Boat owners, divers and small fish farms need to look at hulls, moorings and nets without sending a person down. They want an underwater camera drone with thrusters, flown from a hand controller through a thin tether. It must hold still in mid-water and look in any direction, also straight up or down, in the dark as well.

A brand will sell it online, 6,000 a year. It travels by parcel and then as cabin baggage. Leaks, drifting and broken outer parts would bring it back, so a damaged thruster or light must be exchangeable with a screwdriver, without disturbing a pressure-tested seal.

Tether, reel and controller exist. The tether carries data only, ends in a keyed six-pin underwater plug and breaks at 980 N; the vehicle must hold until then. Existing tools bolt on underneath.

The maker builds small sealed appliances. Assembly is by hand with screwdrivers, and new tools should open in straight pulls.

| Need | Target or limit |
|---|---|
| Depth, sea and fresh water | 100 m |
| Size, length x width x height | at most 450 x 370 x 170 mm |
| Mass in air | at most 4.5 kg |
| Trim, sea and fresh water | level, within 50 g of neutral |
| Movement | any direction; any roll, pitch and heading |
| Current in which it holds its place | 1 m/s |
| Filming time with lights on | 1 hour |
| Light | at least 4,000 lm |
| Energy on board | at most 100 Wh (cabin baggage) |
| Tether pull | 980 N |
| Tool | 0.5 kg, four M4 screws at 60 x 80 mm |
| Knock on an outer thruster | 100 N |
| Drop in its box | 0.8 m |

The designer's answer:

**What 100 m and a parcel ask**

At 100 m the sea presses with 1025 x 9.81 x 100 = 1.0 MPa. A 0.8 m drop stopped in 16 mm of packing (not drawn yet) is 50 g on average. Holding against 1 m/s, with the whole 331 x 145 mm front counted at a drag coefficient of 0.8, takes 0.5 x 1025 x 0.8 x 0.048 = 20 N.

**Which parts stay dry**

| Choice | Option | At the brief's limits | Result |
|---|---|---|---|
| Dry space | Seal the whole body | 1.0 MPa on a roof of 204 x 300 mm is 61 kN, with a long seam | loses |
| | Round tube in a flooded skin | 7.9 kN on each cap, which presses it onto the tube | chosen |
| Lift | Longer tube | 0.85 kg at a net 5.2 g/mm is 164 mm more; with its plugs the hull ends at 458 mm | too long |
| | Foam beside the tube | 260 g at 0.24 g/cm3 lifts 0.85 kg | chosen |
| Thrusters | Four, and a tilting camera | no free sideways motion and roll | loses |
| | Eight | 14 ports on the rear cap leave 0.8 mm between fittings | loses |
| | Six, fixed camera | six motions, 12 ports, 3.2 mm between fittings | chosen |

The tube is 100 mm outside with a 3.5 mm wall. Even without its caps' support it buckles only at 2 x 69,000 / 0.91 x (3.5/96.5)^3 = 7.2 MPa. A 2 mm wall would leave 1.3 MPa on the same basis.

**Six thrusters, six motions**

The middle pair points lengthwise, for speed and heading. The front and rear pairs stand steeply, canted 30 degrees, the front ones inboard at the top and the rear ones outboard. Pure sideways motion must cancel roll: with the rear pair at 18 N, the front pair runs at about 18 x 89/125 = 13 N. Because the cants are opposite, the sideways parts add up to 31 N. Canted the same way they would leave 5 N.

Three propellers of each hand balance the reaction torque. A pin in each rotor keeps a propeller of the wrong hand from seating.

**Motors that run wet**

A dry motor needs a shaft seal that rubs and can leak at 1.0 MPa. These motors are flooded, with potted windings, open ceramic bearings and direct drive.

| | Needed | Available |
|---|---|---|
| 12 N of thrust | 7.3 A x 0.0138 = 0.10 N m | 0.10 N m rated |
| 19 N of thrust | 11.5 A x 0.0138 = 0.16 N m | 0.15 N m peak |
| Voltage at 19 N | 9.4 V (estimate) | 10.8 V nominal, 9 V near empty |

So I count on 18 N at the peak, less as the pack empties, though the structure is laid out for 19 N. Forward thrust is 24 N rated. The propellers turn with about 1.1 mm of clearance in the ducts, which also guard them.

Three arms hold each motor. The root arm is keyed into the duct and carries the lead. Canted ducts hang on channel-shaped lugs: a 100 N knock, 81 mm from the screws, bends them to about 40 MPa, against some 50 MPa for PC-ABS.

**Hull, window and heat**

Each cap has two O-rings of 2.5 mm cord in 2.0 mm of depth, a 20% squeeze. Two M4 tie rods keep the caps on at the surface, and keep the hull from rolling in its cradle. The flat glass window bears on metal round a 14.7 mm lens hole, where 1.0 MPa bends it to 4 MPa. A dome would keep a wider view, but would stand out in front, where the vehicle bumps into things.

The rear cap has a well that brings sea water close to the motor drivers. Their 6 W cross a soft pad of 0.16 K/W, a rise of 1 K.

**Tether, tools and trim**

The tether is tied round the stem of a rear fin, so its plug carries no pull. The fin is also the handle. At 980 N x 21.8 mm = 21 N m, the hollow 38 x 26 mm stem sees 14 MPa, against some 120 MPa for PBT-GF30. A steel plate under the skin spreads the screws' pull.

Two runners take the landing, about 3 mm below the rear pods, and hold the tool's four inserts. Ballast plates of 11 g lie in four outside pockets and slide for trim. Sea water lifts 3.885 l x 25 g = 97 g more than fresh, so the ten plates of the middle stacks come off in fresh water.

**Pieces and how they are made**

At 6,000 a year, shaped pieces earn tools. Small sealing and running parts are turned.

| Pieces | Material | Process and what it asks |
|---|---|---|
| Shells, nose, ducts | PC-ABS | moulded; 2.4 mm skin, draft, straight pulls except for slides at the nose's tabs and the middle ducts' feet; cross holes drilled |
| Fin, motor mounts, propellers, pod ends | PBT-GF30 | moulded, the fin with slides for its hollows; bearing seats reamed |
| Hull tube | 6061-T6 | drawn tube, ends bored, hard anodised |
| Hull caps, bezel | A380 | die-cast; sealing faces of the caps machined |
| Lamp cans, rings, reflectors, rotor plates | 6061-T6 | turned |
| Shafts; collars | 316 | headed and ground; turned |
| Tray | 5052-H32 | stamped |
| Ballast, anchor plate | 316 | stamped |
| Floats | rigid foam | foamed in shut moulds |
| Boards | FR4 | etched and reflowed |
| Thermal pad | silicone | die-cut from sheet |

Bought: motors, bearings, battery, camera, video module, LED modules, glass, sockets and plugs, depth sensor, relief valve, seals and screws. Fittings in the hull are aluminium like the caps, and each cap carries a zinc anode.

**Leads, assembly and repair**

Six motor leads, two lamp leads and two stern socket leads end in plugs on the rear cap. Most lie in grooves of the side floats, clear of the lower shell as it closes.

1. Build the thrusters and lamps.
2. Stack boards, tray and battery on the rear cap; slide the tube over; plug in the camera and close the front cap.
3. Screw fin and thrusters to the upper shell; lay in the hull with its side floats, the lamps and the stern sockets; connect the plugs; add the stern float.
4. Fit the lower shell, then the nose.

The maker asked for screwdrivers and straight pulls. Press fits, hot inserts, a welded fin and the hull's nuts need more, and nose, middle ducts and fin need slides. Both points stay open until he agrees or they are redrawn.

For a repair, nose and lower shell come off with ten screws, and a thruster or lamp is changed with its lead. The hull stays shut, though it is lifted out for a middle thruster. A worn battery does mean opening it; charging goes through the tool socket.

**Check against the brief**

| Target | Verdict |
|---|---|
| 100 m | to be tested; the front cap's flatter flanks behind the window are the least certain |
| Size | met: 383 x 331 x 145 mm, limit 450 x 370 x 170 mm |
| 4.5 kg | met: 3.96 kg in sea trim, by estimate |
| Trim | to be tested; estimated 20 g light in the sea, 30 g in fresh water; level by estimate, with 5 degrees of pitch to adjust in the sea and 4 in fresh water |
| Movement | to be tested; the six thrusts together can drive all six motions |
| 1 m/s current | to be tested from 0.2 m down, with 24 N rated against 20 N; missed above that, where the propellers are kept slow. Tether drag must be added. With the whole outline box counted too, broadside takes up to 23 N against 21 N rated, belly-on 52 N against 42 N: neither is shown to hold, and if tests confirm such drag, thrust must rise or drag fall |
| 1 hour | to be tested; after 36 W of light and 5.5 W of video, 55 W remain for thrust, but 20 N takes about 90 x (20/24)^1.5 = 68 W: an hour in the full current is missed unless drag is measured at, or brought down to, 17 N |
| 4,000 lm | to be tested; 2 x 2,500 lm at the emitters, before losses in reflector and glass |
| 100 Wh | met: 97 Wh |
| 980 N | to be tested; the stem holds by calculation, its inserts and the shell's seat are unproven |
| Tool | screw pattern met; a tool heavier in water than the ballast it can replace (170 g in the sea, 80 g in fresh water) needs its own float; the brand must give its tools' weights |
| 100 N knock | to be tested; the canted ducts' lugs hold by calculation, their screws and ribs and the middle ducts are unproven |
| 0.8 m drop | to be tested; the 1.8 kg hull pushes with 880 N on ribs estimated to yield at 1.8 kN; springy packing can double the push, so it needs more travel |

Trade-offs I accept:
- The flat window narrows the 166 degree lens to at most 2 x asin(sin 83 / 1.33) = 97 degrees under water.
- All six motors at their peak would draw 52 A. The controller holds them to 40 A.
- The centre of buoyancy lies only about 3 mm above the centre of gravity, and 2 mm in fresh water. That makes every attitude easy to hold, but trim is sensitive.
- Motors and lamps shed their heat to water, so in air they may run only for short checks.

A lamp forgotten on deck could burn a hand, and a propeller running there could cut a finger. So the vehicle itself limits both.

The LED modules dim from 50 °C and are dark at 55 °C, when a hand still has time to let go. In water of 30 °C, 18 W x 1.1 K/W (estimate) bring them to 50 °C at most, just where dimming starts; full light there isn't shown until the 1.1 K/W is measured.

Whenever the depth sensor reads less than 0.2 m more than at switch-on, also on coming up from a dive, the controller in the hull holds each propeller to 600 rpm and 2 A; a lost reading counts as air. A blade's tip then moves at 2 m/s and pushes with 2 x 0.0138 / 0.0317 = 0.9 N. The canted four still press the vehicle down with 4 x 12 x (600/3,000)^2 x cos 30 = 1.7 N, enough to dive against 50 g (0.5 N) of lift. Forward thrust is only 24 x (600/3,000)^2 = 1 N there, which holds against 0.2 m/s. The propellers are then already slow when a hand reaches for the vehicle, but the top 0.2 m misses the 1 m/s. The brand has yet to agree to that; otherwise finger-proof grilles on the ducts must replace the limit. Both limits must be proven by test before release.

design.py (build123d, millimetres) builds the pieces and their assembly, and ends with product, the parts list, where each made piece names the folder of its shop programs. Its other words: bodies: what moves as one, the first standing still; joins: how the copies of a body hold; joints: a tree, each at 0 in the pose drawn; cables: drawn only; order: each copy with the way it comes from, and how far; show: about six seconds of the product at work; in_place: wound, tied or threaded where it sits; yearly: how many are made in a year; spec: the ratings, loads, sizes and flows of such a product; drives: what moves each axis; tools: tool points with their payload; balances: it walks, flies, swims or balances. Part 1 of 3:

FILE: design.py
"""Underwater camera drone with six ducted thrusters. +x is port, +y aft; heights count from the level seam of the shells."""
import functools
import math
from bisect import bisect
from itertools import accumulate

from build123d import *


# ---------------------------------------------------------------- skin
SEAM_HEIGHT = 60.5  # level seam above the runners' soles
WALL, SEAM_GAP, SKIN_DRAFT = 2.4, 0.3, 1.5
CORNER_R, SHUT_OFF = WALL / 2, 3  # inside corners between walls; the lean of edges at which the mould's halves shut on each other
NOSE_SEAM_Y, NOSE_SEAM_R = 44, 425  # the cross seam is an arc in plan
STERN_Y = 378
# y, half width, bottom, top, fullness below, fullness above, height of the widest line, spine half width, spine height
BODY = [(0, 35, -24, 6, 4, 4, -9, 22, 0.1), (4, 46, -31, 9, 3.1, 3.1, -8, 25, 0.3), (10, 56, -37, 12.5, 2.7, 2.6, -6, 27, 0.4),
        (24, 70, -44, 19.5, 2.6, 2.5, -2, 29, 0.5), (44, 83, -48, 27.5, 2.6, 2.5, 0, 31, 0.4), (70, 94, -53, 36.5, 2.6, 2.5, 0, 33, 0.9),
        (110, 102, -57.5, 47, 2.6, 2.4, 0, 35, 1.6), (160, 102, -59, 56, 2.6, 2.2, 0, 35, 1.6), (220, 93, -59, 60, 2.6, 2.1, 0, 33, 1.6),
        (280, 78, -58, 54, 2.6, 2.3, 0, 26, 1.4), (330, 61, -47, 41, 2.6, 2.4, 0, 18, 0.4), (362, 44, -32, 28, 2.6, 2.5, 0, 14, 0.1),
        (380, 25, -16, 15, 3, 3, 0, 11, 0.1)]
# y, inboard edge, outboard edge, bottom, top, fullness
CHEEK = [(19, 50, 62, -5, 5, 2.2), (25, 50, 88, -9, 12, 2.4), (34, 45, 104, -14, 19, 2.5), (45, 41, 116, -18, 23.5, 2.6), (58, 36, 123.5, -22, 28, 2.5),
         (75, 30, 130, -26, 33, 2.4), (95, 22, 133, -31, 38, 2.3), (125, 16, 127, -34, 43, 2.3), (155, 16, 113, -32, 43, 2.3),
         (185, 22, 90, -24, 31, 2.2), (200, 34, 70, -12, 16, 2)]
CHEEK_BLEND = 12
SCOOP_FOOT = 16  # the scoop's wall begins that far up the front duct's axis
CAMERA_Z, BEZEL_W, BEZEL_H = -9, 53, 25
FUNNEL, FUNNEL_DROP, FUNNEL_DEPTH, FUNNEL_LIP = (69, 31.5), 0.6, 1.8, 1.3  # four facets lead in to the bezel
CHIN_SLOT, CHIN_SLOT_Z, CHIN_SLOT_PITCH, CHIN_SLOTS = (1.3, 8), -36, 9, 5
VENT_Y, VENT_PITCH, VENT_ROW, VENT_D = 259, 6, 9, 2
CELL_VENTS = [(14, 314.5), (19, 327.5)]  # beside the fin, at the top of the cells between the stern's ribs
LAMP_AT = (97, 66, 5)  # the lamp's origin, on its axis
LAMP_RECESS = [(14.8, 18.5), (19, 21), (21, 26), (22, 36), (23, 56)]  # radius, distance ahead of the lamp's origin
FIN_AT, FIN_LEAN, FIN_HEIGHT = (0, 332, 38), 18, 30
WING_SPAN, WING_CHORD, WING_THICK, FIN_WALL, FIN_BLEND = 114, 30, 17, 2.2, 4  # the hollow wing has a welded seam
STEM_FOOT, STEM_HEAD = (13, 19), (10.5, 13)  # half widths across and along
FIN_BOLT_Y, FIN_DRAIN_Y, FIN_SEAT, FIN_PEG_X, FIN_VENT = 7.5, 17.6, 4, 34, (4, 0)
SEAT_VENT_Y = -15  # the air under the fin's seat leaves through the fin
ANCHOR, ANCHOR_R, ANCHOR_HOLE = (18, 26, 2.5), 3, 4.5  # plate under the seat, which spreads the tether's pull
SLEEVE_BORE, SLEEVE_D = 4.3, 6  # sleeves through the seat bear on the fin's inserts, so that the screws can't jack them out

# ---------------------------------------------------------------- fastenings of the shells
BOSS_D, PILOT_29, PILOT_22 = 6.2, 2.4, 1.8  # pilots for ST2.9 and ST2.2
INSERT_HOLE, INSERT_KNURL, INSERT_L, INSERT_BOSS = 5.6, 6.3, 8, 11  # heat-set inserts M4
SPLIT_Z, TAB, TUBE_FLOOR, LEAD_IN = 11, 3, 2.4, 0.8  # the lower shell's screw tubes reach up to SPLIT_Z; the nose's tabs slide in over them
NOSE_SCREW = (58, 64, SPLIT_Z)  # x, y and the top of its tube
SHELL_SCREWS = [(92, 174, SPLIT_Z), (71, 262, SPLIT_Z), (26, 354, SPLIT_Z), (116.5, 71, 7)]  # the last ties the cheeks together, behind the lamp
PILOT_ENDS = (26.5, 21.5, 27.5, 25.5, 20.5, 17, 17, 34, 32)  # just under the wall: nose, shells, front lug, rear lug
LIP, LIP_PLAY, LIP_HEIGHT = 1.1, 0.15, 2  # along the level seam the upper shell's tongue lies behind the lower shell's lip
CHEEK_LIPS, BODY_LIPS = [(68, 81), (157, 170)], [(174, 275), (347, 371)]  # from y to y, between the ducts
TUBE_HOLE, BOSS_PLAY = 3.6, 0.8  # tongue and lip locate the shells; screws (ISO 273 coarse) and bosses have room for two mouldings' scatter
NOSE_LAP, NOSE_LAP_ROOT = 4, 3  # both shells end in a stepped rim, on which the nose sits like a cap
SOCKET_X, SOCKET_D = 11, 10  # the sockets have square necks
RIB, PLAY, GUSSET, STERN_RIB_Z = 1.5, 0.1, 10, 18  # ribs down to STERN_RIB_Z carry the fin and the rear ducts
ROOT_R = 0.6  # at the roots of the upper shell's cross ribs, which carry the ducts, the fin and the hull
RIB_FLANGE = 9  # the ribs over the canted ducts' lugs end in flanges; the air passes between them
STOP_X, STOP_R, STOP_LENGTH, STOP_PLAY = ((3, 9, 15), (3, 15)), (45.8, 42), 26, 0.2  # ribs of both shells meet the front and the rear cap's flange edge-on, outside that radius
REAR_CRADLE = 84  # its width: the leads pass outside it
KNEE_Y, KNEE_LINE = (199.5, 225, 242.5), [(73, 0.5), (54, 28), (12, 57)]  # ribs that tie each middle duct's pocket into the roof; their edge

# ---------------------------------------------------------------- belly
RUNNER_X, RUNNER_Y, RUNNER_W, RUNNER_DRAFT = 30, (104, 284), 10, 30  # the vehicle lands on two runners, clear of its rear pods
TOOL_Y, DRAIN_Y = (143, 223), (116, 163, 183, 203, 243, 275)  # inserts for a tool's bracket, and drains, in the runners
WEIGHT, WEIGHT_R, WEIGHT_SLOT = (24, 44, 1.5), 3, (4.5, 31)
WEIGHT_X, WEIGHT_Y, WEIGHT_FLOOR, STACKED = 54, (99, 183), -41, (4, 5)  # pockets and their plates: the front pair for trim, the middle pair for sea water
WEIGHT_PITCH, WEIGHT_TRAVEL = 14, 6  # each stack slides that far either way under its two screws
WEIGHT_SCREW, POCKET_VENT, POCKET_VENT_Y = 16, (3, 13), 20.5  # the screws pass through their bosses, and so clamp any stack of 1 to 8 plates

# ---------------------------------------------------------------- thrusters: z runs from cap to cone, +x toward the root
CANT = 30
FRONT_AT, MIDDLE_AT, REAR_AT = (125, 120, 13), (112, 221, 47), (89, 318, -11)
DUCT_HALF, DUCT_R, DUCT_LIP_R, DUCT_CREST = 21.5, 37.3, 35.2, -1
BORE_R, THROAT_Z, BORE_DRAFT = 32.7, 8, 0.8
POD_R, POD_WALL = 16.5, 1.8
CAP_LINE = [(16.5, -24), (16.1, -31.5), (14.6, -38.5), (11.2, -45), (5.8, -49.8), (0, -52)]
CONE_LINE = [(16.4, 14), (15.3, 24), (11.4, 34), (5.6, 42), (0, 47.5)]
CAP_Z, CONE_Z = CAP_LINE[0][1], CONE_LINE[0][1]
STRUT_Z, STRUT_ANGLES, BASE_TOP = -17, (120, 240), -12
ROOT_SCREW_Z, STRUT_SCREW_ANGLES = -15.5, (0, *STRUT_ANGLES)  # the root strut's screw
BETWEEN_STRUTS = (60, 180, 300)
CAP_SCREW_ANGLE, CAP_PEG_ANGLES, CAP_PEG = 180, (60, 300), (2.3, 5)
POD_VENT, BASE_VENT, BASE_VENT_R = 2, 3, 12.4  # holes in both tips and in the base let the air out and the water drain
CAP_SCREW_R, CAP_SCREW_Z, CONE_SCREW_R, CONE_FOOT, DUCT_SCREW_R = 12, -37, 29.6, 2, 35.6  # the screws' seats
SINK_D, SINK_R, STRUT_PILOT_R = 6.4, 36.6, 25.6  # countersink of the strut screws, at that radius
LEAD_LINE, LEAD_HOLE = [(10.8, -14.2), (19, -14.2), (24.5, -11.3)], 3.4  # the motor's lead leaves along the root strut, over its screw
LEAD_X, LEAD_Z = LEAD_LINE[0][0], LEAD_LINE[-1][1]
KEY_W, KEY_R, KEY_Z = 6.5, 33.6, (-18.6, -9.8)  # the root strut's end lies in a keyway
LUG_X, LUG_Y, LUG_END, LUG_HALF, LUG_THICK, LUG_FLANGE = 16, 6.5, 29, 13, 4.2, 9  # root lug of the canted ducts, from their crest
LUG_SLIT, LUG_SLIT_X = 4.4, 46  # drill and driver reach the root strut through the rear lug
FOOT_Z, FOOT_IN, FOOT_OUT, FOOT_HALF = 4.35, 35.4, 13, 20.5  # foot of the middle ducts; IN and OUT count inboard from the axis
FOOT_SCREW_IN, FOOT_SCREWS, FOOT_FLOOR, FOOT_CORE_R = 30.3, (-4, 12), 4.2, 35.6
FOOT_VENT_DROP, FOOT_VENT_DEPTH, FOOT_VENTS = 15.8, 3, (-12, 4, 16.3)  # one at the top of each of the foot's three hollows
FOOT_PLAY, POCKET_DRAFT, FOOT_BAND = 0.5, 1, 8  # a band on the foot bears on the pocket's wall
WALL_SCREW_Z, WALL_SCREW_RISE, WALL_SCREW_GRIP, WALL_PILOT = 19.5, 20, 3.8, 10.5  # two more screws draw it there; they rise, so that a driver passes under the far rim
PLUG_HOLE_AT, PLUG_HOLE = (85, 207.5), 12.5  # the middle motor's plug passes the shell here
BEARING_D, BEARING_W, SHAFT_D, BEARING_Z, BEARING_PRESS = 9, 4, 4, (-24, 3), 0.03  # bearing 684 in a reamed seat
RINSE_D, RINSE_Z, RINSE_RISE = 2, -12.7, 10  # two holes rinse and drain the tube between the bearings
STATOR_Z, STATOR_D, STATOR_BORE, STACK = -9, 22.4, 12, (-7, 5)
RING_D, RING_BORE, RING_Z = 28, 26, (-10, 9)
PLATE_Z, PLATE_BOSS_D, PROP_SCREW_R = (7.5, 11), 8, 8
FLUSH_D, FLUSH_HOLES = 4, [(0, 9), (0, -9)]  # cooling water leaves the motor through plate and hub
HAND_PIN, HAND_PIN_PRESS, HAND_PIN_R, HAND_PIN_ANGLE = (2, 6), 0.02, 9, 135  # a pin in one of the plate's two holes lets only the propeller of its hand seat
SHAFT_Z, SHAFT_HEAD, COLLAR_D, COLLAR_W = (-30.5, 14), (6, 1.2), 10, 6
PROP_R, BLADES, BLADE_Z, HUB_Z = 31.7, 3, -2, (-11.3, 13)
BLADE = [(13, 14, 11.4, 2.6), (23, 21, 9.2, 2), (33, 26, 7.6, 1.5)]  # radius, width, rise, thickness

# ---------------------------------------------------------------- pressure hull
HULL_Z, HULL_D, TUBE_BORE, HULL_BORE, TUBE_Y = -5, 100, 93, 94, (128, 266)  # the tube is bored to HULL_BORE at its ends
FLANGE, SPIGOT, SPIGOT_PLAY, SPIGOT_BORE = 6, 13, 0.1, 86
GROOVE_D, GROOVE_W, GROOVES, CORD = 90, 3.4, (1.8, 6.8), 2.5  # for O-rings 90 x 2.5
ROD_X, EAR_R, ROD_LENGTH, WASHER = 55, 5, 165, 0.8
ANODE, ANODE_R, ANODE_ANGLES = (12, 7), 55.5, (-24, 198)  # each cap has a zinc anode on a lug of its flange, on opposite sides
# y, half width, bottom, top, fullness, height of the widest line
SNOUT = [(7.5, 30, -23.5, 5.5, 6, -9), (22, 34, -30, 11.5, 4, -9), (48, 40, -40, 22.5, 2.8, -8), (78, 43.2, -46.6, 32, 2.2, -7), (104, 44.6, -49.4, 38.4, 2, -5.5),
         (124, 45.3, -50.3, 40.3, 2, -5)]
CAP_WALL = 3
WINDOW_Y, WINDOW, WINDOW_DEPTH, WINDOW_PLAY, LENS_HOLE = 7.5, (52, 23, 4), 4.1, 0.2, 14.6
WINDOW_R, BEZEL_EAR, BEZEL_SCREW_X, BEZEL_HOLE = 4, 2.5, 30.5, (6.5, 8)  # the hole as tapped and as drilled
SEAL_PATH, SEAL_GROOVE, SEAL_CORD = (47.5, 19, 5.5), (2.5, 1.3), 1.8  # length, height and corner radius; width and depth; for an O-ring 37.5 x 1.8
CAMERA_Y, CAMERA_SCREW_X = 30, 17
PORT_R, PORT_M, PORT_THREAD, WELL_R, WELL_TOP, PAD, PAD_D = 32, 8, 8.5, 21.5, 21.8, 1.5, 40  # twelve ports M8 x 1 round the cooling well
PLUG_THREAD, PLUG_NUT_D, SOCKET_NOSE, PLUG_END = 9, 11.5, (5, 11), 22  # the leads' plugs screw on the hull's sockets, M9 x 0.75
MOTOR_PORTS, LAMP_PORTS, TETHER_PORT, TOOL_PORT, DEPTH_PORT, VALVE_PORT = range(0, 360, 60), (330, 210), 30, 150, 90, 270
STACK_R, STACK_ANGLES, STANDOFFS = 40, (15, 105, 195, 285), (10, 30, 30)
BOARD_D, BOARD_T, NOTCH_R, NOTCH_W = 88, 1.6, 41.5, 6  # the ports' wires pass notches in the rims, to plugs on the boards' open fronts
SIGNAL_LINK, SIGNAL_PLUG, VIDEO_PLUG, COMPASS_PLUG, PACK_PLUG, GAUGE_PLUG = (0, -6.5), 60, 300, 0, 180, 120  # on the driver board; angles on the main board
BATTERY_WIRE, BATTERY_PAD_R, BATTERY_LANE, BATTERY_NOTCH = 4.4, 33.5, 38.5, 10  # 12 AWG; its depth under the hull's axis on the driver board and further on; its way past the main board
TRAY_D, TRAY_T, PACK_SCREWS, VIDEO_SCREW_Y = 91, 3, ((20, 33), (35, -19)), 22
TRAY_NOTCH, TRAY_NOTCH_ANGLES = (36, 13), (0, 180, 270)  # radius and width, for the camera's and the battery's leads
PACK_W, PACK_L, CELL_PITCH, PACK_DROP, PACK_FEET = 57, 69, 19, 3, (29.5, 33)  # the cells lie below the axis, for stability
XT60, XT60_AT, XT60_Z, XT60_NOSE = (15.8, 8.2), (-2, -37), (10, 23), (13.4, 6, 7)  # the battery's plug, under the pack and aside of a tray screw
FRONT_BOARD, PILLAR, FLAT_PLUG = (36, 32), 40, (7, -5)  # the compass stands ahead of the pack, away from its current
CAN_D, CAN_BORE, CAN_BACK, CAN_FLOOR, CAN_TOP, CAN_THREAD = 28, 18, -3, 9, 16.8, 26  # lamp can, thread M26 x 1
CAN_PORT, WIRE_HOLE, REFLECTOR_RELIEF = (0, -6.5), 3, 3.9  # the lead comes in beside the emitter, which lies on solid metal
ENTRY_THREAD, ENTRY_HOLE = 6, (7.5, 9)  # the hole as tapped and as drilled
CAN_GROOVE, CAN_GROOVE_D, LAMP_GLASS, RING_OUT, LAMP_FACE = (2.8, 5.2), 24, (23.8, 3), 29, 21
FLOAT_X, FLOAT_TOP_X, FLOAT_Y, FLOAT_PLAY = 40, 3, (70, 299), 0.4
FOAM_DENSITY = 0.24  # g/cm3: rigid closed-cell polyurethane, good for 20 bar
AIR_WAY = 22  # half width of the open water under the roof
FLOAT_BOW_Z, FLOAT_BOTTOM, FLOAT_TAIL_Z = 3, -26, 16  # the foam lies high: its underside over the lamp's lead, along the tube and over the plugs
FLOAT_CORNER = [(47, 299), (66, 281)]  # the tail's corner is cut off, so that it rises past the rear duct
STERN_FLOAT_Y, STERN_FLOAT_Z = (307, 359.5), (-7, 24)  # z: its parting, and its top under the fin
# The leads are pressed into open grooves of the side floats with their plugs on, and stay there, clear of the lower shell, while it is fitted
LEAD_GROOVE, GROOVE_GRIP = [(72, 134), (55, 263)], 2.8  # x, y of its ends, in the float's underside; its width, for leads of 3
LAMP_LANE_Z, MOTOR_LANE_Z, MIDDLE_LANE = -19.8, -22.6, (62, -8.5)  # the front motor's lead lies under the lamp's; x, z of the middle motor's


# ---------------------------------------------------------------- lofts
def even(rows, count):
    """Rows at even steps, on curves that pass through the given ones and never overshoot them."""
    steps = [math.hypot(b[0] - a[0], max(abs(v - u) for u, v in zip(a[1:5], b[1:5]))) for a, b in zip(rows, rows[1:])]
    rates = [[(v - u) / h for u, v in zip(a, b)] for a, b, h in zip(rows, rows[1:], steps)]
    slopes = [rates[0], *([2 * p * q / (p + q) if p * q > 0 else 0 for p, q in zip(a, b)] for a, b in zip(rates, rates[1:])), rates[-1]]
    out = []
    for i in range(count):
        s, k = i * sum(steps) / (count - 1), 0
        while k < len(steps) - 1 and s > steps[k]:
            s, k = s - steps[k], k + 1
        t, h = s / steps[k], steps[k]
        out.append([(1 + 2 * t) * (1 - t) ** 2 * a + t * (1 - t) ** 2 * h * p + t * t * (3 - 2 * t) * b + t * t * (t - 1) * h * q
                    for a, b, p, q in zip(rows[k], rows[k + 1], slopes[k], slopes[k + 1])])
    return out


def arch(y, centre, half, mid, high, fullness, start=1.0, end=-1.0, spans=10):
    """Part of a full arch across the body, between two shares of its half width; its feet lean in by the draft."""
    lean = math.tan(math.radians(SKIN_DRAFT)) * abs(high)
    first, last = (math.acos(math.copysign(abs(v) ** (fullness / 2), v)) for v in (start, end))
    fine = []
    for k in range(401):
        turn = first + (last - first) * k / 400
        rise = round(abs(math.sin(turn)), 12) ** (2 / fullness)
        fine.append(Vector(centre + (half - lean * rise) * math.copysign(abs(math.cos(turn)) ** (2 / fullness), math.cos(turn)), y, mid + high * rise))
    run = [0, *accumulate((b - a).length for a, b in zip(fine, fine[1:]))]
    spots = [(bisect(run, s := run[-1] * k / spans) - 1, s) for k in range(1, spans)]
    points = [fine[0], *(fine[i] + (fine[i + 1] - fine[i]) * ((s - run[i]) / (run[i + 1] - run[i])) for i, s in spots), fine[-1]]
    ways = [Vector(-lean, 0, high) if start == 1 else fine[1] - fine[0], Vector(-lean, 0, -high) if end == -1 else fine[-1] - fine[-2]]
    return Edge.make_spline(points, [w.normalized() * (run[-1] / spans) for w in ways], parameters=list(range(spans + 1)), scale=False)


def inset(rows, depth, signs):
    """The rows moved inward by depth, square to their outlines."""
    out = []
    for k, row in enumerate(rows):
        a, b = rows[max(k - 1, 0)], rows[min(k + 1, len(rows) - 1)]
        out.append([v + signs.get(i, 0) * depth * math.hypot(1, (b[i] - a[i]) / (b[0] - a[0])) for i, v in enumerate(row)])
    return out


@functools.cache
def body(depth=0.0):
    """The drop-shaped body with its raised spine, or the room that lies depth inside it."""
    rows, wires = inset(even(BODY, 36), depth, {1: -1, 2: 1, 3: -1}), []
    if depth:
        rows[0][:4] = [depth, BODY[0][1] + depth / 2, BODY[0][2] - depth / 4, BODY[0][3] - depth / 4]
    for y, half, bottom, top, below, above, mid, spine, rise in rows:
        edges = [arch(y, 0, half, mid, bottom - mid, below, spans=12)]
        if depth:
            edges.append(arch(y, 0, half, mid, top - rise * 0.6 - mid, above, spans=12))
        else:
            foot, crest = (spine + 2.2) / half, spine / half
            port, crown, starboard = (arch(y, 0, half, mid, top - drop - mid, above, a, b, 5) for drop, a, b in ((rise, 1, foot), (0, crest, -crest), (rise, -foot, -1)))
            edges += [port, Edge.make_line(port @ 1, crown @ 0), crown, Edge.make_line(crown @ 1, starboard @ 0), starboard]
        wires.append(Wire(edges))
    return Solid.make_loft(wires)


@functools.cache
def cheek(depth=0.0):
    """The port lamp cheek, or the room inside it."""
    rows = even(CHEEK, 20)
    if depth:
        rows = inset(rows, depth, {1: 1, 2: -1, 3: 1, 4: -1})[1:-1]
    return Solid.make_loft([Wire([arch(y, (x0 + x1) / 2, (x1 - x0) / 2, 0, high, n) for high in (bottom, top)]) for y, x0, x1, bottom, top, n in rows])


@functools.cache
def skin(depth=0.0):
    """Body and both cheeks as one solid."""
    return body(depth).fuse(*both(cheek(depth)))


def blended(y0, y1, z0, z1):
    """That part of the skin, with the cheeks blended into the body."""
    part = (skin() & block(-170, 170, y0, y1, z0, z1)).solid()
    creases = [e for e in part.edges() if abs((e @ 0.5).X) > 45 and all(s.shell().distance_to((abs(p.X), p.Y, p.Z)) < 0.02 for p in (e @ 0.3, e @ 0.7) for s in (cheek(), body()))]
    return part.fillet(CHEEK_BLEND, creases)


# ---------------------------------------------------------------- plain features
def both(*shapes):
    """Port features and their starboard twins."""
    return [twin for shape in shapes for twin in (shape, shape.mirror(Plane.YZ))]


def slope(degrees):
    return math.tan(math.radians(degrees))


def polar(radius, degrees, z=0):
    return (radius * math.cos(math.radians(degrees)), radius * math.sin(math.radians(degrees)), z)


def block(x0, x1, y0, y1, z0, z1):
    return Solid.make_box(x1 - x0, y1 - y0, z1 - z0, Plane((x0, y0, z0)))


def turned(*points):
    """The outline (radius, z), revolved about z."""
    return Solid.revolve(Face(Wire.make_polygon([(r, 0, z) for r, z in points])), 360, Axis.Z)


def peg(d, tip, root, at=(0, 0), draft=0.6):
    """A round post or hole along z: d across at its tip, and wider by the draft at its root."""
    return turned((0, tip), (d / 2, tip), (d / 2 + abs(root - tip) * slope(draft), root), (0, root)).moved(Pos(at[0], at[1]))


def rod(d, z0, z1, at=(0, 0)):
    return peg(d, z0, z1, at, 0)


def drilled(d, mouth, end, at=(0, 0)):
    """A blind hole along z, with the drill's point beyond its end."""
    return turned((0, mouth), (d / 2, mouth), (d / 2, end), (0, end + math.copysign(d / 2 / slope(59), end - mouth))).moved(Pos(at[0], at[1]))


def insert_hole():
    """For a heat-set insert that enters at z = 0: a mouth that centres it, and a hole 0.7 under its knurl."""
    return turned((0, -1), (INSERT_KNURL / 2, -1), (INSERT_KNURL / 2, 1), (INSERT_HOLE / 2, 1), (INSERT_HOLE / 2, INSERT_L + 1), (0, INSERT_L + 1))


def led_in(post, end):
    """A post or pad along z, chamfered round its end at that height."""
    return post.chamfer(LEAD_IN, None, post.edges().filter_by_position(Axis.Z, end - 0.01, end + 0.01))


def rounded(pocket, floor, radius):
    """A pocket along z, with its floor's edges and its upright corners rounded."""
    level, upright = pocket.edges().filter_by_position(Axis.Z, floor - 0.01, floor + 0.01), pocket.edges().filter_by(lambda e: abs((e % 0.5).Z) > 0.9)
    return pocket.fillet(radius, level + upright if len(level) == 4 else level)


def outline(w, h, r, z, at=(0, 0)):
    """A level rectangle, with corners of radius r."""
    face = Face.make_rect(w, h, Plane((at[0], at[1], z)))
    return (face.fillet_2d(r, face.vertices()) if r else face).outer_wire()


def pad(w, h, tip, root, at=(0, 0), r=0.0, draft=0.6):
    """A rib, pad or pocket along z: w x h at its tip, and larger by the draft at its root."""
    grow = abs(root - tip) * slope(draft)
    return Solid.make_loft([outline(w, h, r, tip, at), outline(w + 2 * grow, h + 2 * grow, r and r + grow, root, at)], True)


def double_pad(w, h, z0, parting, z1, at=(0, 0), r=0.0, draft=0.7):
    """A pad that is w x h at its parting and draws in toward both ends."""
    less = [abs(z - parting) * slope(draft) for z in (z0, parting, z1)]
    return Solid.make_loft([outline(w - 2 * s, h - 2 * s, r and r - s, z, at) for s, z in zip(less, (z0, parting, z1))], True)


def along_y(points, y0, y1):
    """The outline (x, z), drawn along y."""
    return Solid.extrude(Face(Wire.make_polygon([(x, y0, z) for x, z in points])), (0, y1 - y0, 0))


def along_x(points, x0, x1):
    """The outline (y, z), drawn along x."""
    return Solid.extrude(Face(Wire.make_polygon([(x0, y, z) for y, z in points])), (x1 - x0, 0, 0))


def oval(a, b, plane):
    return Wire([Edge.make_ellipse(a, b, plane)])


def thruster_place(at, side, axis, root):
    return Plane((side * at[0], at[1], at[2]), x_dir=(side * root[0], root[1], root[2]), z_dir=(side * axis[0], axis[1], axis[2])).location


SIN, COS = math.sin(math.radians(CANT)), math.cos(math.radians(CANT))
SIDES = (1, -1)
AFT, AHEAD, OUTWARD, FLIP = Rot(-90, 0, 0), Rot(90, 0, 0), Rot(0, 90, 0), Rot(180, 0, 0)  # turn +z to +y, -y, +x and -z
FRONT = [thruster_place(FRONT_AT, s, (-SIN, 0, COS), (-COS, 0, -SIN)) for s in SIDES]
MIDDLE = [thruster_place(MIDDLE_AT, s, (0, 1, 0), (-SIN, 0, -COS)) for s in SIDES]
REAR = [thruster_place(REAR_AT, s, (SIN, 0, COS), (-COS, 0, SIN)) for s in SIDES]
THRUSTERS = FRONT + MIDDLE + REAR
FIN = Pos(FIN_AT) * Rot(-FIN_LEAN, 0, 0)
LAMPS = [Pos(s * LAMP_AT[0], *LAMP_AT[1:]) * AHEAD for s in SIDES]
FOOT = Rot(0, 0, -CANT)  # in the port middle duct: +x down, +y inboard
FOOT_DROP = MIDDLE_AT[2] - FOOT_Z


def lug_frame(lean):
    """On a canted duct's crest, with +x inboard and +z upright in the vehicle; lean is -1 in front and 1 at the rear."""
    return Pos(DUCT_R, 0, DUCT_CREST) * Rot(0, lean * CANT, 0)


def lug_holes(place, lean, z):
    """Where the two screws of a canted duct cross its lug, z above the lug's middle."""
    return [(place * lug_frame(lean) * Pos(LUG_X, s * LUG_Y, z)).position for s in SIDES]


FOOT_HOLES = [(MIDDLE_AT[0] - FOOT_SCREW_IN, MIDDLE_AT[1] + z) for z in FOOT_SCREWS]
POCKET_X = MIDDLE_AT[0] - FOOT_IN - FOOT_PLAY  # the pocket's wall, at its floor
BAND_X = POCKET_X - (WALL_SCREW_Z - FOOT_Z) * slope(POCKET_DRAFT)
WALL_SCREWS = [Pos(BAND_X, y, WALL_SCREW_Z) * Rot(0, -90 - WALL_SCREW_RISE, 0) for _, y in FOOT_HOLES]  # on the foot's band, with +z toward the screw's head
WEIGHT_HOLES = [(WEIGHT_X, y + s * WEIGHT_PITCH / 2, WEIGHT_FLOOR) for y in WEIGHT_Y for s in SIDES]
BELLY_INSERTS = WEIGHT_HOLES + [(RUNNER_X, y, -SEAM_HEIGHT) for y in TOOL_Y]
CRADLE_Y = (TUBE_Y[0] + 1.6, TUBE_Y[1] - 1.6)
LAMP_RIB_Y = LAMP_AT[1] - sum(CAN_GROOVE) / 2


# ---------------------------------------------------------------- shells and nose
def behind_seam(gap, draft=1):
    """All that lies aft of the cross seam, moved aft by gap; it leans away from the level seam by the draft."""
    r = NOSE_SEAM_R - gap
    return turned((0, -120), (r - 120 * slope(draft), -120), (r, 0), (r - 120 * slope(draft), 120), (0, 120)).moved(Pos(0, NOSE_SEAM_Y + NOSE_SEAM_R))


def behind_stern(side, depth):
    """All that lies aft of the stern's flat, or of its inner face."""
    lean = [(STERN_Y - depth - z * slope(SKIN_DRAFT), side * z) for z in (-40, 40)]
    return along_x([*lean, (400, side * 40), (400, -side * 40)], -60, 60)


def duct_clearance(way):
    """Room for a canted duct and its stream, where the skin only ends against it; way: the end at which the skin lies."""
    lip, crest = DUCT_LIP_R + 0.6, DUCT_R + 0.5
    return turned((0, way * 70), (lip, way * 70), (lip, way * 22), (crest - 0.5, way * 11), (crest, DUCT_CREST), (crest + 0.2, -way * 30), (0, -way * 30))


def front_scoop(grow, start):
    """The port cheek's socket for the front duct, and the scoop above it."""
    rings = [(-30, 0, DUCT_LIP_R + 0.2), (-12, 0, DUCT_R + 0.1), (DUCT_CREST, 0, DUCT_R + 0.5), (DUCT_HALF, -0.6, DUCT_R - 0.3), (75, -9, DUCT_R - 0.3)]
    if start:
        rings = [(start, -0.5, DUCT_R - 0.1), *rings[3:]]
    return Solid.make_loft([Wire.make_circle(r + grow, Plane((x, 0, z), x_dir=(-1, 0, 0))) for z, x, r in rings], True).moved(FRONT[0])


def on_scoop_foot(edge):
    """Whether an edge lies where the wall of a front duct's scoop ends."""
    x, y, z = edge @ 0.5
    return abs(Plane(FRONT[0]).to_local_coords(Vector(abs(x), y, z)).Z - SCOOP_FOOT) < 0.01


def rear_scoop(grow):
    """The lower shell's socket for the port rear duct, upright so that the shell slides past it, and the scoop below it."""
    wires = []
    for z, x, a, b in ((1, -10, 32, 38), (-13, -10.5, 32.3, 38.3), (-64, -32, 33, 39.4)):
        x, y, a, b = REAR_AT[0] + x, REAR_AT[1], a + grow, b + grow
        nose = Edge.make_ellipse(b, a, Plane((x, y, z), x_dir=(0, 1, 0)), 0, 180)
        wires.append(Wire([nose, *Wire.make_polygon([(x, y - b, z), (120, y - b, z), (120, y + b, z), (x, y + b, z)], False).edges()]))
    return Solid.make_loft(wires, True)


def foot_pocket(grow, floor):
    """The shoulder's pocket for the port middle duct."""
    return pad(40 + 2 * grow, 2 * DUCT_HALF + 0.8 + 2 * grow, floor, 60, (POCKET_X + 20, MIDDLE_AT[1]), draft=POCKET_DRAFT)


def pocket_ribs():
    """Behind the port middle duct's pocket: knees up to the roof, and a square seat for each rising screw.."""
    room = along_y([*KNEE_LINE, (KNEE_LINE[-1][0], 70), (0, 70), (0, -5), (POCKET_X, -5), (POCKET_X, KNEE_LINE[0][1])], 180, 260)
    knees, seats = [pad(70, RIB, -2, 66, (POCKET_X - 36.2, y), draft=0.5).cut(room) for y in KNEE_Y], []
    for at in WALL_SCREWS:
        seat = pad(3, 6, WALL_SCREW_Z - 9, 45, (BAND_X - 3.1, at.position.Y), draft=1)
        seats.append(seat.cut(block(-20, 20, -10, 10, WALL_SCREW_GRIP, 20).moved(at)))
    return knees, seats


def wall_screw_holes():
    return both(*[rod(3.3, -1.5, WALL_SCREW_GRIP + 1).moved(at) for at in WALL_SCREWS])


def fin_seat(grow, z):
    """The fin's footprint, z along its stem, drawn upward."""
    planes = [Plane(Pos(0, 0, up) * FIN * Pos(0, 0, z) * Rot(0, 0, 90)) for up in (0, 14)]
    return Solid.make_loft([oval(STEM_FOOT[1] + grow + more, STEM_FOOT[0] + grow + more, p) for p, more in zip(planes, (0, 0.4))], True)


def socket_notches():
    return both(double_pad(SOCKET_D + 0.7, 10, -SOCKET_D / 2 - PLAY, 0, SOCKET_D / 2 + PLAY, (SOCKET_X, STERN_Y - 1), draft=SHUT_OFF))


def lamp_cradle(side):
    """The rib that enters the port lamp's groove from above or below."""
    x, _, z = LAMP_AT
    return pad(32, RIB, z + side * PLAY, side * 45, (x, LAMP_RIB_Y)).cut(rod(CAN_GROOVE_D + 2 * PLAY, -5, 15).moved(LAMPS[0]))


def hull_room():
    return rod(HULL_D + 2 * PLAY, TUBE_Y[0] - 10, TUBE_Y[1] + 10).moved(Pos(0, 0, HULL_Z) * AFT)


def hull_stops(side):
    """Ribs along the roof (1) or the keel (-1) that hold the hull fore and aft, each with a lead-in.."""
    stops = []
    for xs, r, flange_y, way, taper in zip(STOP_X, STOP_R, (TUBE_Y[0] - FLANGE, TUBE_Y[1] + FLANGE), (-1, 1), (0, 8)):
        y = flange_y + way * STOP_PLAY
        room = turned((0, y - way), (r + LEAD_IN + 1, y - way), (r, y + way * LEAD_IN), (r + taper, y + way * (STOP_LENGTH + 1)), (0, y + way * (STOP_LENGTH + 1)))
        ribs = [pad(RIB, STOP_LENGTH, HULL_Z + side * (r - 4), side * 65, (x, y + way * (STOP_LENGTH / 2 + 0.05)), draft=0.5) for x in xs]
        stops += [rib.cut(room.moved(Pos(0, 0, HULL_Z) * AFT)) for rib in ribs]
    return both(*stops)


def rim_strips(outer, inner, top, bottom, more=0.0):
    """Strips along the port side of the level seam, between two depths under the skin; they narrow downward, and run on by more at each end."""
    strips = []
    for solid, spans in ((cheek(), CHEEK_LIPS), (body(), BODY_LIPS)):
        widest = max(solid.edges(), key=lambda e: (e @ 0.5).X)
        for y0, y1 in spans:
            ends = sorted(widest.param_at_point(widest.intersect(Plane.XZ.offset(-y)).vertex()) for y in (y0, y1))
            rim, wires = widest.trim(*ends), []
            for z in (top, bottom):
                lean, sides = (top - z) * slope(2), []
                for depth in (outer + lean, inner - lean / 3):
                    points = []
                    for k in range(7):
                        at, to = rim @ (k / 6), rim % (k / 6)
                        at += Vector(-to.Y, to.X) * math.copysign(depth, to.Y) + to * (k / 3 - 1) * (more - lean)
                        points.append((at.X, at.Y, z))
                    sides.append(Edge.make_spline(points))
                wires.append(Wire([sides[0], Edge.make_line(sides[0] @ 1, sides[1] @ 1), sides[1].reversed(), Edge.make_line(sides[1] @ 0, sides[0] @ 0)]))
            strips.append(Solid.make_loft(wires, True))
    return strips


@functools.cache
def nose_step():
    """The shells' stepped rim under the nose: what it adds to their lumps, and what it takes from their hollows.."""
    bow = block(-150, 150, 30, 80, -70, 60)
    ahead = bow.cut(behind_seam(NOSE_LAP_ROOT))
    return skin(WALL + LIP_PLAY) & ahead & behind_seam(-NOSE_LAP, SHUT_OFF), ahead.cut(skin(WALL + LIP_PLAY + RIB))


def duct_ribs():
    """Each canted duct's lug bears on two flanged ribs through its bosses."""
    inboard, ribs, flanges = LUG_END - LUG_X - 3, [], []
    for place, lean, outboard, thick in ((FRONT[0], -1, LUG_X - 6.5, 4.4), (REAR[0], 1, LUG_X - 3, RIB)):
        x, y, z = (place * lug_frame(lean) * Pos(LUG_X, 0, LUG_THICK / 2)).position
        flanges += [*[pad(RIB, RIB_FLANGE, z, 50, (x - inboard, y + s * (LUG_Y + 0.5))) for s in SIDES], pad(thick, 2 * LUG_HALF - 3, z, 10 if lean < 0 else 50, (x + outboard, y))]
        knee = x - inboard
        if lean < 0:  # they run out under the roof, clear of the hull and the lamp's lead
            room = along_y([(0, z - 1), (knee, z - 1), (knee, z + 2), (knee - 10, 18), (20, 48), (0, 48)], 100, 140)
            ribs += [pad(x + outboard - 22, RIB, z, 60, ((x + outboard + 22) / 2, y + s * LUG_Y)).cut(room) for s in SIDES]
        else:
            room = along_y([(-knee, z - 1), (knee, z - 1), (knee, z + 1), (SOCKET_X + 4, STERN_RIB_Z), (-SOCKET_X - 4, STERN_RIB_Z), (-knee, z + 1)], 290, 340)
            beam = pad(2 * (x + outboard), RIB, z, 60, (0, y - LUG_Y)).cut(room)
            ribs.append(pad(x + outboard - SOCKET_X, RIB, z, 60, ((x + outboard + SOCKET_X) / 2, y + LUG_Y)).cut(room))
            flanges.append(pad(RIB, 90, STERN_RIB_Z, 60, (SOCKET_X, FIN_AT[1])).cut(along_x([(280, 10), (y - 2.5, 10), (280, 54)], 0, 20)))
    return [*both(*ribs), beam], both(*flanges)


def runner(depth):
    """The port runner, or the trough inside it."""
    less = 2 * depth * slope(RUNNER_DRAFT)
    return pad(RUNNER_W - less, RUNNER_Y[1] - RUNNER_Y[0] - less, depth - SEAM_HEIGHT, -47, (RUNNER_X, sum(RUNNER_Y) / 2), (RUNNER_W - less) / 2 - 0.5, RUNNER_DRAFT)


def weight_pockets(grow):
    """The port pockets for the ballast, open to the outside; the plates lie on the flat between their rounded corners."""
    r, floor = CORNER_R + grow, WEIGHT_FLOOR + grow
    return [rounded(pad(WEIGHT[0] + 2 * r, WEIGHT[1] + 2 * (WEIGHT_TRAVEL + r), floor, -70, (WEIGHT_X, y), WEIGHT_R + r, 1), floor, r) for y in WEIGHT_Y]


def screw_seat(at):
    """The height at which a screw's head bears in its tube."""
    return at[2] - TUBE_FLOOR - (at in SHELL_SCREWS)


def beyond(side):
    """All that lies past a shell's rim."""
    return block(-200, 200, -60, 450, *sorted((side * SEAM_GAP / 2, -side * 110)))


@functools.cache
def upper_shell_forms():
    """The upper shell as a solid lump with all that lies below it, and the hollow in that lump."""
    with BuildPart() as lump:
        add(blended(35, 400, SEAM_GAP / 2, 80))
        add(behind_seam(SEAM_GAP), mode=Mode.INTERSECT)
        add(nose_step()[0])
        add([behind_stern(1, 0), fin_seat(0.4, 0), *both(front_scoop(0, None), rounded(foot_pocket(0, FOOT_Z), FOOT_Z, CORNER_R))], mode=Mode.SUBTRACT)
        add(beyond(1))
        holes = [peg(VENT_D, 46, 62, (k * VENT_PITCH, VENT_Y + row * VENT_ROW + abs(k) * 2), 1) for row in range(3) for k in range(-3, 4)]  # vents ahead of the fin, in chevrons
        holes = [hole.cut(body(WALL + FLOAT_PLAY)) for hole in holes]  # they leave the ribs under them whole
        holes += both(*[peg(VENT_D, 36, 50, at, 1) for at in CELL_VENTS])
        for y in (-FIN_BOLT_Y, FIN_BOLT_Y):  # slots for the fin's leaning sleeves
            at = (FIN * Pos(0, y, -FIN_SEAT / 2)).position
            holes.append(pad(SLEEVE_D + 0.2, SLEEVE_D + 1.8, at.Z - 5, at.Z + 8, (0, at.Y), SLEEVE_D / 2))
        for size, x, y in ((5, 0, FIN_DRAIN_Y), (VENT_D, 3, SEAT_VENT_Y), (VENT_D, -3, SEAT_VENT_Y)):  # a drain at the seat's low end and vents at its high end
            at = (FIN * Pos(x, y, -FIN_SEAT / 2)).position
            holes.append(peg(size, at.Z - 5, at.Z + 8, (x, at.Y)))
        add([*holes, *both(*[peg(3.3, -1, FOOT_Z + 1, at) for at in FOOT_HOLES], peg(PLUG_HOLE, -1, FOOT_Z + 1, PLUG_HOLE_AT))], mode=Mode.SUBTRACT)
    with BuildPart() as hollow:
        add(skin(WALL))
        add([behind_stern(1, WALL), *both(front_scoop(WALL, SCOOP_FOOT), foot_pocket(WALL, FOOT_Z - FOOT_FLOOR))], mode=Mode.SUBTRACT)
        fillet(hollow.edges(Select.NEW).filter_by(lambda e: (e @ 0.5).Z > 1 and not on_scoop_foot(e)), CORNER_R)
        add(nose_step()[1], mode=Mode.SUBTRACT)
        add(beyond(1))
        add([fin_seat(3.5, -FIN_SEAT), *both(lamp_cradle(1))], mode=Mode.SUBTRACT)
        cradles = [pad(wide, RIB, 30, 70, (0, y)).cut(hull_room()) for wide, y in zip((40, 64), CRADLE_Y)]
        (knees, seats), (ribs, flanges) = pocket_ribs(), duct_ribs()
        add([*cradles, *ribs, *both(*knees)], mode=Mode.SUBTRACT)
        fillet(hollow.edges(Select.NEW).filter_by(lambda e: abs((e % 0.5).Y) < 0.7 and (e @ 0.5).Z > 1), ROOT_R)
        add([*hull_stops(1), *both(*seats, *rim_strips(LIP + LIP_PLAY, WALL - 0.1, SEAM_GAP / 2, -LIP_HEIGHT))], mode=Mode.SUBTRACT)
        bosses = [(NOSE_SCREW, SPLIT_Z + TAB), *[(at, at[2] - 1) for at in SHELL_SCREWS]]
        bosses += [((p.X, p.Y), p.Z) for place, lean in ((FRONT[0], -1), (REAR[0], 1)) for p in sorted(lug_holes(place, lean, LUG_THICK / 2), key=lambda v: v.Y)]
        posts = [peg(BOSS_D, z, 46, at) for at, z in bosses]
        add([*both(led_in(posts[0], SPLIT_Z + TAB), *posts[1:]), *flanges], mode=Mode.SUBTRACT)
        add(both(*[peg(PILOT_29 - 2 * (end - z) * slope(0.6), end, z - 1, at) for (at, z), end in zip(bosses, PILOT_ENDS)]))
        add([*socket_notches(), *both(duct_clearance(1).moved(REAR[0]) & block(45, 100, 270, 370, -5, 60))])
        x, y, z = (REAR[0] * lug_frame(1) * Pos(-2, 0, LUG_THICK / 2)).position
        add(both(pad(7, 2 * LUG_HALF + 0.6, z + 0.2, -1, (x + 0.5, y), draft=2)))  # notch for the rear duct's lug
    return lump.part, hollow.part

@functools.cache
def lower_shell_forms():
    """The lower shell as a solid lump with all that lies above it, and the hollow in that lump."""
    with BuildPart() as lump:
        add(blended(35, 400, -80, -SEAM_GAP / 2))
        add(both(runner(0)))
        fillet(lump.edges(Select.NEW), CORNER_R)
        add(behind_seam(SEAM_GAP), mode=Mode.INTERSECT)
        add(nose_step()[0])
        add([behind_stern(-1, 0), *both(rear_scoop(0), *weight_pockets(0))], mode=Mode.SUBTRACT)
        add(beyond(-1))
        holes = [insert_hole().moved(Pos(at)) for at in BELLY_INSERTS] + [peg(4.5, z + INSERT_L + 4, z + INSERT_L, (x, y)) for x, y, z in WEIGHT_HOLES]
        for at in (NOSE_SCREW, *SHELL_SCREWS):
            holes += [peg(6.2, screw_seat(at), -70, at, 0.5), peg(TUBE_HOLE, at[2] + 1, screw_seat(at) - 1, at)]
        holes += [pad(3, 12, -56, -62, (RUNNER_X, y), 1.4, 1) for y in DRAIN_Y]
        holes += [pad(*POCKET_VENT, WEIGHT_FLOOR + WALL + 1, WEIGHT_FLOOR - 1, (WEIGHT_X, y + s * POCKET_VENT_Y), 1.4, 1) for y in WEIGHT_Y for s in SIDES]
        add(both(*holes), mode=Mode.SUBTRACT)
    with BuildPart() as hollow:
        add([skin(WALL), *both(rounded(runner(WALL), WALL - SEAM_HEIGHT, CORNER_R))])
        add([behind_stern(-1, WALL), *both(rear_scoop(WALL), *weight_pockets(WALL))], mode=Mode.SUBTRACT)
        fillet(hollow.edges(Select.NEW).filter_by(lambda e: (e @ 0.5).Z < 0.9), CORNER_R)
        add(nose_step()[1], mode=Mode.SUBTRACT)
        add([beyond(-1), *both(*rim_strips(LIP, WALL + 0.5, 0, -LIP_HEIGHT - SEAM_GAP, 0.5))])
        rod_slot = along_y([(ROD_X - 2.3, 2), (ROD_X - 2.1, HULL_Z - 2.1), (ROD_X + 2.1, HULL_Z - 2.1), (ROD_X + 2.3, 2)], 100, 280)
        cradles = [pad(2 * ROD_X + 10, RIB, HULL_Z + 1, -70, (0, CRADLE_Y[0]), draft=0.5).cut(hull_room(), *both(rod_slot)),  # the tie rods keep the hull from rolling
                   pad(REAR_CRADLE, RIB, -35, -70, (0, CRADLE_Y[1]), draft=0.5).cut(hull_room())]
        gusset = pad(RIB, GUSSET, HULL_Z - EAR_R - 1, -70, (ROD_X + 3, CRADLE_Y[0] - (GUSSET - 1) / 2), draft=0.5)
        add([*cradles, *hull_stops(-1), *both(gusset, lamp_cradle(-1))], mode=Mode.SUBTRACT)
        tubes = [led_in(peg(9.8, SPLIT_Z, -70, NOSE_SCREW, 0.5), SPLIT_Z), *[peg(9.8, at[2], -70, at, 0.5) for at in SHELL_SCREWS]]
        add(both(*tubes, *[peg(INSERT_BOSS, z + INSERT_L + 2.5, z, (x, y)) for x, y, z in BELLY_INSERTS]), mode=Mode.SUBTRACT)
        seats = [peg(BOSS_D + BOSS_PLAY, at[2] - 1, at[2] + 1, at, 3) for at in SHELL_SCREWS]  # for the upper shell's bosses
        slits = [pad(1.5, 3, screw_seat(at) - 1.5, at[2] + 1, (at[0], at[1] + 4.3), draft=SHUT_OFF) for at in (NOSE_SCREW, *SHELL_SCREWS)]  # the air leaves the tubes here
        add(both(*seats, *slits, pad(16, 2 * LUG_HALF + 1, -7, 1, (46, REAR_AT[1]), draft=3)))  # and a notch for the rear duct's lug and lead
        add([*socket_notches(), *both(duct_clearance(-1).moved(FRONT[0]) & block(80, 150, 70, 170, -60, 5))])
    return lump.part, hollow.part


def make_upper_shell():
    lump, hollow = upper_shell_forms()
    with BuildPart() as shell:
        add(lump)
        add([hollow, *wall_screw_holes()], mode=Mode.SUBTRACT)
    return shell.part


def make_lower_shell():
    lump, hollow = lower_shell_forms()
    with BuildPart() as shell:
        add(lump)
        add(hollow, mode=Mode.SUBTRACT)
    return shell.part


def lamp_recess(grow):
    """The dish in front of the port lamp."""
    line = [(r + grow, z - grow * (z < 25)) for r, z in LAMP_RECESS]
    with BuildPart() as dish:
        with BuildSketch(Plane.XZ):
            with BuildLine():
                Spline(line)
                Polyline(line[-1], (0, line[-1][1]), (0, line[0][1]), line[0])
            make_face()
        revolve(axis=Axis.Z)
    return dish.part.moved(LAMPS[0] * Rot(0, 0, 45))


def funnel():
    """The facets round the bezel, which the curved nose trims to a barrel's outline."""
    rim, floor = outline(*FUNNEL, 0, 0, (0, -FUNNEL_DROP)), outline(BEZEL_W + 0.8, BEZEL_H + 0.8, 0, -FUNNEL_DEPTH)
    return Solid.make_loft([floor, rim, outline(FUNNEL[0] + 1, FUNNEL[1] + 1, 0, 1, (0, -FUNNEL_DROP))], True).moved(Pos(0, 0, CAMERA_Z) * AHEAD)


def tab_holes():
    return both(peg(3.3, SPLIT_Z - 1, 90, NOSE_SCREW, 0.5))


@functools.cache
def nose_forms():
    """The nose as a solid lump with all that lies aft of it, and the hollow in that lump."""
    aft = behind_seam(0) & block(-170, 170, 0, 110, -90, 80)
    with BuildPart() as lump:
        add(blended(-10, 70, -90, 80))
        add(both(lamp_recess(0)), mode=Mode.SUBTRACT)
        add(aft)
        add([funnel(), pad(BEZEL_W + 0.5, BEZEL_H + 0.5, -4, 1, r=1.5, draft=1).moved(Pos(0, 0, CAMERA_Z) * AHEAD)], mode=Mode.SUBTRACT)
        add(both(peg(RING_OUT + 0.5, 14, 22, draft=1).moved(LAMPS[0])), mode=Mode.SUBTRACT)
        for k in range(CHIN_SLOTS):
            add(pad(*CHIN_SLOT, -26, 1, ((k - (CHIN_SLOTS - 1) / 2) * CHIN_SLOT_PITCH, CHIN_SLOT_Z), 0.6).moved(AHEAD), mode=Mode.SUBTRACT)
    with BuildPart() as hollow:
        add(skin(WALL))
        add(block(-170, 170, -10, 90, -90, 80), mode=Mode.INTERSECT)
        add([*both(lamp_recess(WALL)), funnel().moved(Pos(0, FUNNEL_LIP, 0))], mode=Mode.SUBTRACT)
        add(aft)
        tip = NOSE_SCREW[1] + 5
        add(both(led_in(pad(11, TAB - 10 * slope(0.5), -tip, -10, (NOSE_SCREW[0], SPLIT_Z + TAB / 2), draft=0.5), -tip).moved(AHEAD)), mode=Mode.SUBTRACT)
    return lump.part, hollow.part


def make_nose():
    lump, hollow = nose_forms()
    with BuildPart() as nose:
        add(lump)
        add([hollow, *tab_holes()], mode=Mode.SUBTRACT)
    return nose.part


# ---------------------------------------------------------------- fin
@functools.cache
def wing(depth=0.0):
    """The spindle-shaped wing about its own middle, or the room inside it."""
    wires = []
    for a in range(-84, 85, 12):
        full = math.cos(math.radians(a)) ** 0.8
        at = Plane(((WING_SPAN / 2 - 1.5 * depth) * math.sin(math.radians(a)), 0, 0), x_dir=(0, 1, 0), z_dir=(1, 0, 0))
        wires.append(Wire([Edge.make_ellipse((WING_CHORD / 2 - depth) * full, (WING_THICK / 2 - depth) * full, at, start, start + 180) for start in (80, 260)]))
    return Solid.make_loft(wires)


def stem(depth, z0, z1):
    wires = []
    for z in (z0, z1):
        across, along = (a + (b - a) * z / (FIN_HEIGHT - 2) - depth for a, b in zip(STEM_FOOT, STEM_HEAD))
        wires.append(oval(along, across, Plane((0, 0, z), x_dir=(0, 1, 0))))
    return Solid.make_loft(wires, True)


def fin_rooms():
    """The fin's hollows: the wing's, open above, and the stem's, open below."""
    with BuildPart() as upper:
        add(wing(FIN_WALL).moved(Pos(0, 0, FIN_HEIGHT)))
        add(block(-70, 70, -25, 25, FIN_HEIGHT, FIN_HEIGHT + 30))
        add(both(peg(5.6, FIN_HEIGHT, 20, (FIN_PEG_X, 0), 1).cut(peg(2.6, FIN_HEIGHT - 3.5, FIN_HEIGHT + 1, (FIN_PEG_X, 0)))), mode=Mode.SUBTRACT)
    with BuildPart() as lower:
        add(stem(FIN_WALL, -1, FIN_HEIGHT - 1))
        add([peg(INSERT_BOSS, -2, FIN_HEIGHT, (0, s * FIN_BOLT_Y)) for s in SIDES], mode=Mode.SUBTRACT)
        add(pad(2.4, 2 * STEM_FOOT[1], -2, FIN_HEIGHT, draft=1), mode=Mode.SUBTRACT)  # a web ties the bosses to the wall
        add([insert_hole().moved(Pos(0, s * FIN_BOLT_Y)) for s in SIDES])
        add([peg(4.8, FIN_HEIGHT - 1, INSERT_L, (0, s * FIN_BOLT_Y)) for s in SIDES])
        add(block(-25, 25, -25, 25, -30, 0))
    return upper.part, lower.part


def fin_lump():
    with BuildPart() as lump:
        add(wing().moved(Pos(0, 0, FIN_HEIGHT)))
        add(stem(0, 0, FIN_HEIGHT - 2))
        fillet(lump.edges().filter_by(lambda e: FIN_HEIGHT / 2 < (e @ 0.5).Z < FIN_HEIGHT - 2.5 and e.bounding_box().size.X < 2 * STEM_FOOT[0] > abs((e @ 0.5).X)), FIN_BLEND)
    return lump.part


def make_fin():
    with BuildPart() as fin:
        add(fin_lump())
        for room in fin_rooms():
            add(room, mode=Mode.SUBTRACT)
    return fin.part


def fin_cover_room():
    with BuildPart() as room:
        add(wing(FIN_WALL))
        add(block(-90, 90, -45, 45, -30, 0))
        add(both(peg(4.2, 0, 10, (FIN_PEG_X, 0), 1), peg(2.4, -2.8, 1, (FIN_PEG_X, 0))), mode=Mode.SUBTRACT)  # pegs locate it for welding
        add(both(peg(1.5, 10, 0, FIN_VENT, 1)))  # the air leaves the flooded fin here
    return room.part


def make_anchor_plate():
    with BuildPart() as plate:
        with BuildSketch():
            RectangleRounded(*ANCHOR[:2], ANCHOR_R)
            with Locations(*[(0, s * FIN_BOLT_Y) for s in SIDES]):
                Circle(ANCHOR_HOLE / 2, mode=Mode.SUBTRACT)
        extrude(amount=ANCHOR[2])
    return plate.part


def make_fin_cover():
    with BuildPart() as cover:
        add(wing())
        add(fin_cover_room(), mode=Mode.SUBTRACT)
    return cover.part


# ---------------------------------------------------------------- floats
def sideways(y0, y1, z0, z1, tip, root, draft=1.5):
    """A pad or pocket along x."""
    return pad(z1 - z0, y1 - y0, tip, root, (-(z0 + z1) / 2, (y0 + y1) / 2), min(3, (y1 - y0) / 3), draft).moved(OUTWARD)


def float_lump():
    """The port float, before the hull's side is hollowed. It rises into the upper shell with the hull, past the front duct's lug and the rear duct."""
    (x, y, _), (tube_x, tube_y, _), lug, lane = *SHELL_SCREWS[:2], (FRONT_AT[1] - LUG_HALF - 1.5, FRONT_AT[1] + LUG_HALF + 1.5), MIDDLE_LANE[1]
    notches = [(*lug, -70, 70, 62.5), (60, lug[1], -70, HULL_Z + EAR_R + 0.5, FLOAT_X - 1),  # lug; ear, anode and cradle
               (y - 5.6, y + 5.6, -70, 70, x - 5.8), (tube_y - 5.6, 310, -70, 70, tube_x - 5.8),  # screw tubes
               (195.5, 270, lane - 3, 70, 71.5), (FOOT_HOLES[0][1] - 4.5, FOOT_HOLES[1][1] + 4.5, 11, 70, 68),  # foot, and its rising screws
               (60, lug[0] + 6, -70, FLOAT_BOW_Z, FLOAT_X - 1), (60, 310, -70, FLOAT_BOTTOM, FLOAT_X - 1), (CRADLE_Y[1] - 2, 310, -70, FLOAT_TAIL_Z, AIR_WAY)]  # underside
    ribs = along_y([(67, -4), (56.3, 17.6), (19.3, 47.6), (19, 70), (90, 70), (90, -4)], 100, 140)
    knees = along_y([*[(a - 0.6, b - 0.6) for a, b in KNEE_LINE], (KNEE_LINE[-1][0] - 0.9, 70), (90, 70), (90, -1)], 180, 260)
    air = along_y([(AIR_WAY - 1, 41), (70, 34), (70, 60), (AIR_WAY - 1, 60)], 100, 140) & sideways(FRONT_AT[1] - LUG_Y, FRONT_AT[1] + LUG_Y, 20, 65, 0, 130)  # the way out from between those ribs
    (x0, y0), (x1, y1) = FLOAT_CORNER
    corner = Solid.extrude(Face(Wire.make_polygon([(x0, y0, -70), (x1, y1, -70), (110, y1 - 2, -70), (110, 310, -70), (x0, 310, -70)])), (0, 0, 140))
    grip = pad(GROOVE_GRIP - 0.25, 34, ROD_X + 1, 110, (-lane, 253), 1, 1.5).moved(OUTWARD)  # for the middle motor's lead
    with BuildPart() as lump:
        add(body(WALL + FLOAT_PLAY))
        add(sideways(FLOAT_Y[0] + 2, FLOAT_Y[1] - 2, -70, 70, 110, FLOAT_TOP_X), mode=Mode.INTERSECT)
        add([front_scoop(WALL + FLOAT_PLAY + 0.4, None), corner, grip, *[sideways(*notch, 130) for notch in notches]], mode=Mode.SUBTRACT)
        slots = [(FRONT_AT[1] + s * LUG_Y, AIR_WAY - 4, ribs) for s in SIDES] + [(knee, KNEE_LINE[-1][0] - 2, knees) for knee in KNEE_Y]
        add([air, *[sideways(at - 1.7, at + 1.7, -10, 65, tip, 130) & shape for at, tip, shape in slots]], mode=Mode.SUBTRACT)
    return lump.part


def lead_groove():
    """In the port float's underside, for the lamp's and the front motor's lead."""
    (x0, y0), (x1, y1) = LEAD_GROOVE
    place = Pos((x0 + x1) / 2, (y0 + y1) / 2) * Rot(0, 0, math.degrees(math.atan2(x0 - x1, y1 - y0)))
    return pad(GROOVE_GRIP - 0.1, math.dist(*LEAD_GROOVE) + 6, LAMP_LANE_Z + 1.4, -90, draft=0.6).moved(place)


def float_hollows():
    """Room for the hull, its upper cradle and the tie rod, and open water under the hull, over the snout and under the vents."""
    r, flange_y = HULL_D / 2 + FLOAT_PLAY, TUBE_Y[0] - FLANGE
    hull = turned((0, flange_y - 6), (43, flange_y - 6), (r, flange_y - 1), (r, 330), (0, 330)).moved(Pos(0, 0, HULL_Z) * AFT * Rot(0, 0, 180))
    groove = pad(6, 280 - flange_y, ROD_X + 3, 30, (-HULL_Z, (flange_y + 280) / 2), draft=SHUT_OFF).moved(OUTWARD)
    waters = [(30, 335, -90, 10, FLOAT_X), (30, 146, 0, 90, AIR_WAY), (VENT_Y - 3, 335, 0, 90, AIR_WAY),
              (FRONT_AT[1] - LUG_Y - 2, FRONT_AT[1] + LUG_Y + 2, 10, 90, AIR_WAY + 7), (CRADLE_Y[1] - 1.6, CRADLE_Y[1] + 1.6, 10, 90, 33.2)]
    return [hull, snout(-2 * FLOAT_PLAY, 0), groove, *[sideways(*water, 0, SHUT_OFF) for water in waters]]


def make_port_float():
    with BuildPart() as piece:
        add(float_lump())
        add([*float_hollows(), lead_groove()], mode=Mode.SUBTRACT)
    return piece.part


def make_starboard_float():
    with BuildPart() as piece:
        add(make_port_float())
        mirror(about=Plane.YZ, mode=Mode.REPLACE)
    return piece.part
